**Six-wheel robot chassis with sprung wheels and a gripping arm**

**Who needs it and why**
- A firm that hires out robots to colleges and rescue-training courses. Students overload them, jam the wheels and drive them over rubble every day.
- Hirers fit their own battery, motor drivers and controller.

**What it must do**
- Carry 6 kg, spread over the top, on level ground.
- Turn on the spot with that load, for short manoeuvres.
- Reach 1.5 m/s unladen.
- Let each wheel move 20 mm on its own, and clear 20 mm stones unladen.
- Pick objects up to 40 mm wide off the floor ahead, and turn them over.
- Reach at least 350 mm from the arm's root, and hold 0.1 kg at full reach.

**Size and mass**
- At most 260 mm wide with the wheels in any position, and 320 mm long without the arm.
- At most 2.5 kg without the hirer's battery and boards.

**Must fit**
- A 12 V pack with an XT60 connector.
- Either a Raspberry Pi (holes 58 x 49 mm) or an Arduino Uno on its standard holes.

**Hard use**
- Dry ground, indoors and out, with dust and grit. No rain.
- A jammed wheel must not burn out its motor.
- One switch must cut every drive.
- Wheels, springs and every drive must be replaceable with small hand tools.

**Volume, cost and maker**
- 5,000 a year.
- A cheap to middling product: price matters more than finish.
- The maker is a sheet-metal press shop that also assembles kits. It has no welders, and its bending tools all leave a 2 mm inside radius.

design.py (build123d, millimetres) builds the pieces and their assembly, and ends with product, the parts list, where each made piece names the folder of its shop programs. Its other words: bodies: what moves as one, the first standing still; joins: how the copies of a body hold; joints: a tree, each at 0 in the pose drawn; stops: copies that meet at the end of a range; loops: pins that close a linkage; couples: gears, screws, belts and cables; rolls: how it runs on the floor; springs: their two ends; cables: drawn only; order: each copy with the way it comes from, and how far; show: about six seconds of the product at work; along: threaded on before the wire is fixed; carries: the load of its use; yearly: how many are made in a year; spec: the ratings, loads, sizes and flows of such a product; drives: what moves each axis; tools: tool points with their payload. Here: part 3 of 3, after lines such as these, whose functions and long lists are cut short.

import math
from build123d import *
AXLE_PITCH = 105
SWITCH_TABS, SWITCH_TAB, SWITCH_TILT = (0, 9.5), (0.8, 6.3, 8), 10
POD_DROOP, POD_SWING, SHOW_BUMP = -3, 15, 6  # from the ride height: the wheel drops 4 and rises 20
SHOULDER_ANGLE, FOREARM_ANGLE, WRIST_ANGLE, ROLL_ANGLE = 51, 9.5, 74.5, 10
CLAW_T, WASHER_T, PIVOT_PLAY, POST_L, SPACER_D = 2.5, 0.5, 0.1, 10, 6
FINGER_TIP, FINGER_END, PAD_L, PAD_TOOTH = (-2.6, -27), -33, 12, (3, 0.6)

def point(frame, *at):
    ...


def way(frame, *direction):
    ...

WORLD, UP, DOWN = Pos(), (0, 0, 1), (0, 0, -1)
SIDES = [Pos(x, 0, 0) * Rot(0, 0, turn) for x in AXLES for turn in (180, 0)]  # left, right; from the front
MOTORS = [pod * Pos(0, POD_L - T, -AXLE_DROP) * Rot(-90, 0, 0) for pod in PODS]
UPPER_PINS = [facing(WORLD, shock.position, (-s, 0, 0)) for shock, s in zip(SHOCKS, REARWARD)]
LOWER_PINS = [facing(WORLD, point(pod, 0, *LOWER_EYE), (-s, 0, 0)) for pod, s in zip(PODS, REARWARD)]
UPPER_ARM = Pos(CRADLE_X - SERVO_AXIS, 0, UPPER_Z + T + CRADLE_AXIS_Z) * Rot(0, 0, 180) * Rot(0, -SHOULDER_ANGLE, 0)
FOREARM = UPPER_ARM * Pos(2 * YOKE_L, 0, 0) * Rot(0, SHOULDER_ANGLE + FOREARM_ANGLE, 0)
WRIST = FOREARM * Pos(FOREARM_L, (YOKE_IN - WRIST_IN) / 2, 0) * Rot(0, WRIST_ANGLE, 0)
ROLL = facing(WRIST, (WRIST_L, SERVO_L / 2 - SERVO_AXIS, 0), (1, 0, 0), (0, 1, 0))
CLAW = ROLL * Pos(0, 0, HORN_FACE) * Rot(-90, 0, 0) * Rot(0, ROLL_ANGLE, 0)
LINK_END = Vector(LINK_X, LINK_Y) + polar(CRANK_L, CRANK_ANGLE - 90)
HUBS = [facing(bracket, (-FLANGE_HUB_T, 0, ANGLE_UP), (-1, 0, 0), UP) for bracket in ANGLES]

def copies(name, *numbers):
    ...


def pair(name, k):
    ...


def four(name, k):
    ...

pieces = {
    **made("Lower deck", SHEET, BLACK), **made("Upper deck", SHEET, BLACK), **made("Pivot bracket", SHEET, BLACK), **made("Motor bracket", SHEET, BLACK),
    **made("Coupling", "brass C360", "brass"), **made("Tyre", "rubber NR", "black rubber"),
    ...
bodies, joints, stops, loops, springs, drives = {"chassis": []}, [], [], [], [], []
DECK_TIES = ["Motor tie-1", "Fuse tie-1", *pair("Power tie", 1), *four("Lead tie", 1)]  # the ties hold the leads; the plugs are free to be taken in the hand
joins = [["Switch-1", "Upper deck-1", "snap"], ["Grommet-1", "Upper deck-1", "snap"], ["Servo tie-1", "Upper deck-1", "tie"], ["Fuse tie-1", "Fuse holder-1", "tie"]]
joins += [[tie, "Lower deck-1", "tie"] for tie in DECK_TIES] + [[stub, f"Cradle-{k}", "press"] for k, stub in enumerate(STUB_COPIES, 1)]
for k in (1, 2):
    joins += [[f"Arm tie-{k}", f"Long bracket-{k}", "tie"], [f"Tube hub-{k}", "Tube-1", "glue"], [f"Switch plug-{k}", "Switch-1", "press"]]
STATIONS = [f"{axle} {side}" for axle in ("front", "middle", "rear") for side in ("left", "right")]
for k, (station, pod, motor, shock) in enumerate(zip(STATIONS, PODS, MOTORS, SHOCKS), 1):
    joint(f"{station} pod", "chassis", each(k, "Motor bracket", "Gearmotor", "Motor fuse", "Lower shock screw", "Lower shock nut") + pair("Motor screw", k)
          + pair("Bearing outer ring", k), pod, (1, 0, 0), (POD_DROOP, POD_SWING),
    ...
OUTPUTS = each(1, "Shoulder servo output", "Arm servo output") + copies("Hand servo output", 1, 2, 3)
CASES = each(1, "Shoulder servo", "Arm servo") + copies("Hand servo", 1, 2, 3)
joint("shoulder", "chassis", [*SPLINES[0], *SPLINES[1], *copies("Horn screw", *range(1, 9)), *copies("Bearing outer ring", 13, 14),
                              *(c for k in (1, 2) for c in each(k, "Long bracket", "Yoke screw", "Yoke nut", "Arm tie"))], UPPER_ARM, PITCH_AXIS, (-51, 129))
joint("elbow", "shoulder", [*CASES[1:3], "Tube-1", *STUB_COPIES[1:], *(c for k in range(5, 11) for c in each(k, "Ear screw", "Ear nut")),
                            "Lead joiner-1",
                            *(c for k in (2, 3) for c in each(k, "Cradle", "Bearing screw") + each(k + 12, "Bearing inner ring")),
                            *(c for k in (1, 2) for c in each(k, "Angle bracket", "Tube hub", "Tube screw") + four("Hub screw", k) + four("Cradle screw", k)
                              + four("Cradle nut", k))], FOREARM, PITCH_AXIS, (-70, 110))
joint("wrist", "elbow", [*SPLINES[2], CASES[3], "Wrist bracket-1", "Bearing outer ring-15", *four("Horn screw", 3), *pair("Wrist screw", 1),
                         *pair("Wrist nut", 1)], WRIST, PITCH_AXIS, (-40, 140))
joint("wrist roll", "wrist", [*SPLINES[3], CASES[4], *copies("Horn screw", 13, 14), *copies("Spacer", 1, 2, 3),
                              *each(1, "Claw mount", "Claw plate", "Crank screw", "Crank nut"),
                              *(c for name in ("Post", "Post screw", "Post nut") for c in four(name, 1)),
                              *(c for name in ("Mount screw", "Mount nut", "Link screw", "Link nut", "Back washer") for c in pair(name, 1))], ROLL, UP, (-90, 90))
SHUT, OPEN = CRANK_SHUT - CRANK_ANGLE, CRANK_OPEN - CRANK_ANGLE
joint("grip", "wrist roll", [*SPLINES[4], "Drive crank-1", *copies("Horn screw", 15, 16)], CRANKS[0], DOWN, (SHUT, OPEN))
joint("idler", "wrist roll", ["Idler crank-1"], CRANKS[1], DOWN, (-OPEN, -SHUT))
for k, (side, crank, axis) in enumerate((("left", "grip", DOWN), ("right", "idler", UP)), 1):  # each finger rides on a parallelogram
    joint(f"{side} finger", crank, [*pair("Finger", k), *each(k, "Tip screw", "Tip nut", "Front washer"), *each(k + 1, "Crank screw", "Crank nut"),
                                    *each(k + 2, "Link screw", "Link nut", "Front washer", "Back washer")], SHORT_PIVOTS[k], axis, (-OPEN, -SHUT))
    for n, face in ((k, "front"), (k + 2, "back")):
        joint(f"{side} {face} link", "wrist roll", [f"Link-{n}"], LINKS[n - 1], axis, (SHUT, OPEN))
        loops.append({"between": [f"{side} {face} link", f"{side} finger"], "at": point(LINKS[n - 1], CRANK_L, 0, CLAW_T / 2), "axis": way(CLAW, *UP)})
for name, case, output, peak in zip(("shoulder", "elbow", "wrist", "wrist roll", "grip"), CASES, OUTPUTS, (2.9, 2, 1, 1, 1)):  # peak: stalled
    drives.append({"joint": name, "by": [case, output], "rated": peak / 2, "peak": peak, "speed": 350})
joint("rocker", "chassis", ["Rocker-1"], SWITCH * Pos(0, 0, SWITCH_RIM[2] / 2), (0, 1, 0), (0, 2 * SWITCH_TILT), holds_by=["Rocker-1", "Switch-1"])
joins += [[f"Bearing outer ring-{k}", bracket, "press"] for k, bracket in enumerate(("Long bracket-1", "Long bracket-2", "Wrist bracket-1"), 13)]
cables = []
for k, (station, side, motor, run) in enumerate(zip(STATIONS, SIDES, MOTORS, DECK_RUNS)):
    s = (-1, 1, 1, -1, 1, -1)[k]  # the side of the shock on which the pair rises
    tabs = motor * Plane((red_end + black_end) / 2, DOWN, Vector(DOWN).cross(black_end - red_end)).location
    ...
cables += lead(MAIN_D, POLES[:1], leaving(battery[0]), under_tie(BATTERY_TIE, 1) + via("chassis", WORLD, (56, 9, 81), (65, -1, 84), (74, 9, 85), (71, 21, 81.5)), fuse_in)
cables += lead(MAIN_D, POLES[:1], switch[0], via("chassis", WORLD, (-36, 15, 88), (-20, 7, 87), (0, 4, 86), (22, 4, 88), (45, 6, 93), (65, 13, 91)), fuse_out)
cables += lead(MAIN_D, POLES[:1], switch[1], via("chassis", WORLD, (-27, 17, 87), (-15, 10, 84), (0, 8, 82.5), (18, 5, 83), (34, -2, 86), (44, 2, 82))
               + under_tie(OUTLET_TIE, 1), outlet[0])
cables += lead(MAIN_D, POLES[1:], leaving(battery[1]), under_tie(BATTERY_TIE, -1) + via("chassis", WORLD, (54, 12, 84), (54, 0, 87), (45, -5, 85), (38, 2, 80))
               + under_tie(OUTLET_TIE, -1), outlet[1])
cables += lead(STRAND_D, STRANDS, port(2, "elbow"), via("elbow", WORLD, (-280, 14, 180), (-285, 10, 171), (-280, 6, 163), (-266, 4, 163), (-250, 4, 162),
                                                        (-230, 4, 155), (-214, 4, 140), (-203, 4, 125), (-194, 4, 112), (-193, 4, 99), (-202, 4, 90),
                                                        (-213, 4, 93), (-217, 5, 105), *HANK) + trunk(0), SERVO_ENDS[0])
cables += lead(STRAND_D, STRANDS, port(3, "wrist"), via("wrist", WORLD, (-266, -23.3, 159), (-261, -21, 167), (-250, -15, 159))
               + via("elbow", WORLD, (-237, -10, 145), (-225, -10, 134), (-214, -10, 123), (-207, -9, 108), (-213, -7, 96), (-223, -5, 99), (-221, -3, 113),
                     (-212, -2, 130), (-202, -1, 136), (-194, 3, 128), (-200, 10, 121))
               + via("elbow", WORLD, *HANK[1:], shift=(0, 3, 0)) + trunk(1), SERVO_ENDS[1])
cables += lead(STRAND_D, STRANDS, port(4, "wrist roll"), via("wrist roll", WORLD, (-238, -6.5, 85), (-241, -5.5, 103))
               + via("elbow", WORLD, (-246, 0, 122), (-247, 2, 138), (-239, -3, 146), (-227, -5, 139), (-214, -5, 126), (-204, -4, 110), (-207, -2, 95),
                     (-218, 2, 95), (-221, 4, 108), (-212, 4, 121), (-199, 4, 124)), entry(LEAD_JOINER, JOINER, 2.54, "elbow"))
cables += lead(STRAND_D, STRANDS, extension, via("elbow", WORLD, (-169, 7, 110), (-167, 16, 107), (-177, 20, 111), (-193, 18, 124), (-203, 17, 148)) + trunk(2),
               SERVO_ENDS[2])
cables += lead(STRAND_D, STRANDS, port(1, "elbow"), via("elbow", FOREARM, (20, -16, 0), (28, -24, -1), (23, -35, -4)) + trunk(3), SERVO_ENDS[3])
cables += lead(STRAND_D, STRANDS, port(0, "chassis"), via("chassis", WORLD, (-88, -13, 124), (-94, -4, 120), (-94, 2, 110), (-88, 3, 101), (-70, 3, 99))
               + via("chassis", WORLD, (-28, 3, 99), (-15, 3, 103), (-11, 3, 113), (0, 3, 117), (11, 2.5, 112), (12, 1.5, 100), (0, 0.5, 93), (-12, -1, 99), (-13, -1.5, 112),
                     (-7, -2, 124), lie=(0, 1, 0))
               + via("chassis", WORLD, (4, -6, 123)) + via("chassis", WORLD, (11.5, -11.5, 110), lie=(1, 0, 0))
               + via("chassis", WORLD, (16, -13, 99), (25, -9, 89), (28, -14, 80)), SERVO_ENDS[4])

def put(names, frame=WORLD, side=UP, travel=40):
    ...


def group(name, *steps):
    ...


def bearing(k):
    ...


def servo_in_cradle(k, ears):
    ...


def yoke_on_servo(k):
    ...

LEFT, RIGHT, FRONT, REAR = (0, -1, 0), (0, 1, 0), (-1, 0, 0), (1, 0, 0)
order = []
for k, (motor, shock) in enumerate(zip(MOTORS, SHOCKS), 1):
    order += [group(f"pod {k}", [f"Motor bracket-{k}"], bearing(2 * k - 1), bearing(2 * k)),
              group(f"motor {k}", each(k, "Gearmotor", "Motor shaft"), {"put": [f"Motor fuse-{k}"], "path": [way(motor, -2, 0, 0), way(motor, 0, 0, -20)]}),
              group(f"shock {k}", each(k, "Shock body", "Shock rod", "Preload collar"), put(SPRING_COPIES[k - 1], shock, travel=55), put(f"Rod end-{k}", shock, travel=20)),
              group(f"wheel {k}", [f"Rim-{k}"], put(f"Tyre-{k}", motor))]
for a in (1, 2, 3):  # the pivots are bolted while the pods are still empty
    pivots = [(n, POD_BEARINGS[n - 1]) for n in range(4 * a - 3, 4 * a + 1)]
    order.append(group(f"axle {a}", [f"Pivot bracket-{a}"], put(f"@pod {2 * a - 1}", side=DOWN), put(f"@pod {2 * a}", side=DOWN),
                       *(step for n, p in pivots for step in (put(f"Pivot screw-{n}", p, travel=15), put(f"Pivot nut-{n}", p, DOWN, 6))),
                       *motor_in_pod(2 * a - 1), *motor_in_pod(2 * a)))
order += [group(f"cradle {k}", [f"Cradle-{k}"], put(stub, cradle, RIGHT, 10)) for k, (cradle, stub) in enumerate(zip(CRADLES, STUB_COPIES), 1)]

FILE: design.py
order += [*(group(f"yoke {k}", [f"Long bracket-{k}"], bearing(k + 12)) for k in (1, 2)),
          group("upper arm", ["@yoke 1"], put("@yoke 2", UPPER_ARM, REAR, 10), put(pair("Yoke screw", 1), UPPER_ARM, FRONT, 70),
                put(pair("Yoke nut", 1), UPPER_ARM, REAR, 70)),
          group("forearm", ["Tube-1"],
                *(step for k, hub in enumerate(HUBS, 1) for step in (put(f"Tube hub-{k}", hub, DOWN, 25), put(f"Tube screw-{k}", hub, REAR, 15),
                                                                     put(f"Angle bracket-{k}", hub, DOWN, 10), put(four("Hub screw", k), hub, DOWN, 45))),
                *(step for k in (1, 2) for step in (put(f"@cradle {k + 1}", FOREARM), put(four("Cradle screw", k), FOREARM, travel=35),
                                                    put(four("Cradle nut", k), FOREARM, DOWN, 10))),
                *servo_in_cradle(2, range(5, 9)), *servo_in_cradle(3, (9, 10))),
          group("wrist", ["Wrist bracket-1"], bearing(15), put([CASES[3], OUTPUTS[3]], ROLL, travel=35),
                put(pair("Wrist screw", 1), ROLL, DOWN, 30), put(pair("Wrist nut", 1), ROLL, travel=15), put("Horn-4", ROLL, travel=10), put("Spline screw-4", ROLL, travel=10),
                put("Claw mount-1", ROLL, travel=10), put(copies("Horn screw", 13, 14), ROLL, travel=25)),
          # The horn's hub centres the grip servo in the plate before the post nuts are tightened
          group("claw", ["Claw plate-1"], put(four("Post screw", 1), CLAW, travel=25), put(four("Post", 1), CLAW, DOWN, 20), put([CASES[4], OUTPUTS[4]], CLAW, DOWN, 25),
                put("Horn-5", CLAW, travel=10), put(four("Post nut", 1), CLAW, DOWN), put("Drive crank-1", CLAW, travel=10),
                put(["Spline screw-5", *copies("Horn screw", 15, 16)], CLAW, travel=15),
                put(copies("Spacer", 1, 2, 3), CLAW, travel=15), put("Idler crank-1", CLAW, travel=10), put(pair("Link", 1), CLAW, travel=10),
                put(copies("Crank screw", 1, 2, 3) + four("Link screw", 1), CLAW, travel=20), put(four("Front washer", 1), CLAW, DOWN, 20),
                put(copies("Finger", 2, 4), CLAW, DOWN, 20), put(copies("Finger", 1, 3), CLAW, DOWN, 20), put(pair("Tip screw", 1), CLAW, travel=15),
                put(four("Back washer", 1), CLAW, DOWN, 15), put(pair("Link", 2), CLAW, DOWN, 10),
                put(pair("Tip nut", 1) + copies("Crank nut", 1, 2, 3) + four("Link nut", 1), CLAW, DOWN, 45)),
          # The whole arm is built on the upper deck, and its leads are threaded and tied, while that deck is open on both sides
          group("upper deck", ["Upper deck-1"], put(["Switch-1", "Rocker-1"], travel=30), put("Grommet-1", travel=10), put("@cradle 1"),
                put(four("Base screw", 1), travel=35), put(four("Base nut", 1), side=DOWN, travel=20), *servo_in_cradle(1, range(1, 5)),
                put("@upper arm", UPPER_ARM, REAR, 50), *yoke_on_servo(1), put("@forearm", UPPER_ARM, REAR, 50), *yoke_on_servo(2), put("@wrist", WRIST, REAR, 50),
                *yoke_on_servo(3), put("@claw", CLAW, (0, -1, 0), 30), put(pair("Mount screw", 1), CLAW, travel=20), put(pair("Mount nut", 1), CLAW, DOWN, 10),
                put("Lead joiner-1", side=LEFT), put(copies("Servo plug", 1, 2, 3, 4, 5), side=DOWN), {"put": [*pair("Arm tie", 1), "Servo tie-1"], "in_place": "tied"}),
          {"put": ["Lower deck-1"]}, put(copies("Standoff", *range(1, 9))), put(copies("Standoff screw", *range(1, 9)), side=DOWN, travel=15)]
for a in (2, 1, 3):  # the middle axle first, while a driver has a free line to its lower shock screws
    order += [put(f"@axle {a}", side=DOWN), put(four("Bracket screw", a), travel=15), put(four("Bracket nut", a), side=DOWN, travel=55)]
    for k in (2 * a - 1, 2 * a):
        order += [put(f"@shock {k}", travel=60), put(f"Lower shock screw-{k}", LOWER_PINS[k - 1], travel=25), put(f"Lower shock nut-{k}", LOWER_PINS[k - 1], DOWN, 10)]
order += [put(["Battery plug-1", "Power plug-1", *copies("Motor plug", *range(1, 7))]), put(["Fuse holder-1", "Fuse-1"]), {"put": DECK_TIES, "in_place": "tied"},
          put("@upper deck"), put(copies("Standoff screw", *range(9, 17)), travel=15),
          {"put": pair("Switch plug", 1), "path": [[0, 0, -SWITCH_TAB[2] - 0.5], [0, 30, 0]]}]
# The middle pair of upper shock screws goes in first, heads to the rear: a straight 2 mm hexagon driver, 150 long, reaches them through the rear tabs' empty holes.
# The nuts are held through the deck's windows
for k in (3, 4, 1, 2, 5, 6):
    path = [way(UPPER_PINS[k - 1], 0, 0, 40), way(SIDES[k - 1], 0, 70, 0)] if k in (3, 4) else [way(UPPER_PINS[k - 1], 0, 0, 60)]
    order += [{"put": [f"Upper shock screw-{k}"], "path": path}, put(f"Upper shock nut-{k}", UPPER_PINS[k - 1], DOWN, 6),
              put(f"@wheel {k}", MOTORS[k - 1], travel=25), put(f"Wheel screw-{k}", MOTORS[k - 1], travel=25)]

product = {
    "name": "Six-wheel sprung robot chassis with servo arm", "yearly": 5000, "pieces": pieces, "bodies": bodies, "joins": joins, "joints": joints,
    "stops": stops, "loops": loops,
    "couples": [{"follows": "idler", "drive": "grip", "ratio": -1, "between": ["Idler crank-1", "Drive crank-1"]}],
    "springs": springs, "drives": drives, "cables": cables, "order": order,
    "rolls": {"along": list(FRONT), "wheels": [[f"{station} wheel", f"Tyre-{k}"] for k, station in enumerate(STATIONS, 1)]},
    "tools": [{"on": "Claw plate-1", "at": point(CLAW, 0, LINK_END.Y + FINGER_TIP[1], CLAW_T), "payload_kg": 0.1}],
    "carries": [{"on": ["Upper deck-1"], "newtons": 60}],
    "show": [{"move": {"roll": 150, "shoulder": 15, "elbow": 15, "wrist": 10, "grip": OPEN}, "seconds": 1.1},
             {"move": {"shoulder": -25, "elbow": 40, "wrist": -15, "wrist roll": -ROLL_ANGLE}, "seconds": 0.9},
             {"move": {"grip": -32}, "seconds": 0.5},
             {"move": {"shoulder": 45, "elbow": -25, "wrist": 45, "wrist roll": 80}, "seconds": 1.2},
             *({"move": {"roll": 250 + a * AXLE_PITCH, **{f"{station} pod": SHOW_BUMP * (k // 2 == a) for k, station in enumerate(STATIONS)}}, "seconds": 0.5,
                "steady": True}
               for a in range(3)),
             {"move": {"roll": 560, **{f"{station} pod": 0 for station in STATIONS}, "shoulder": 0, "elbow": 0, "wrist": 0, "wrist roll": 0, "grip": 0}, "seconds": 1.2}],
    "spec": {"grams": 1950, "volts": 12},  # the chassis weighs 1400 g; 550 g for the arm is an estimate
}
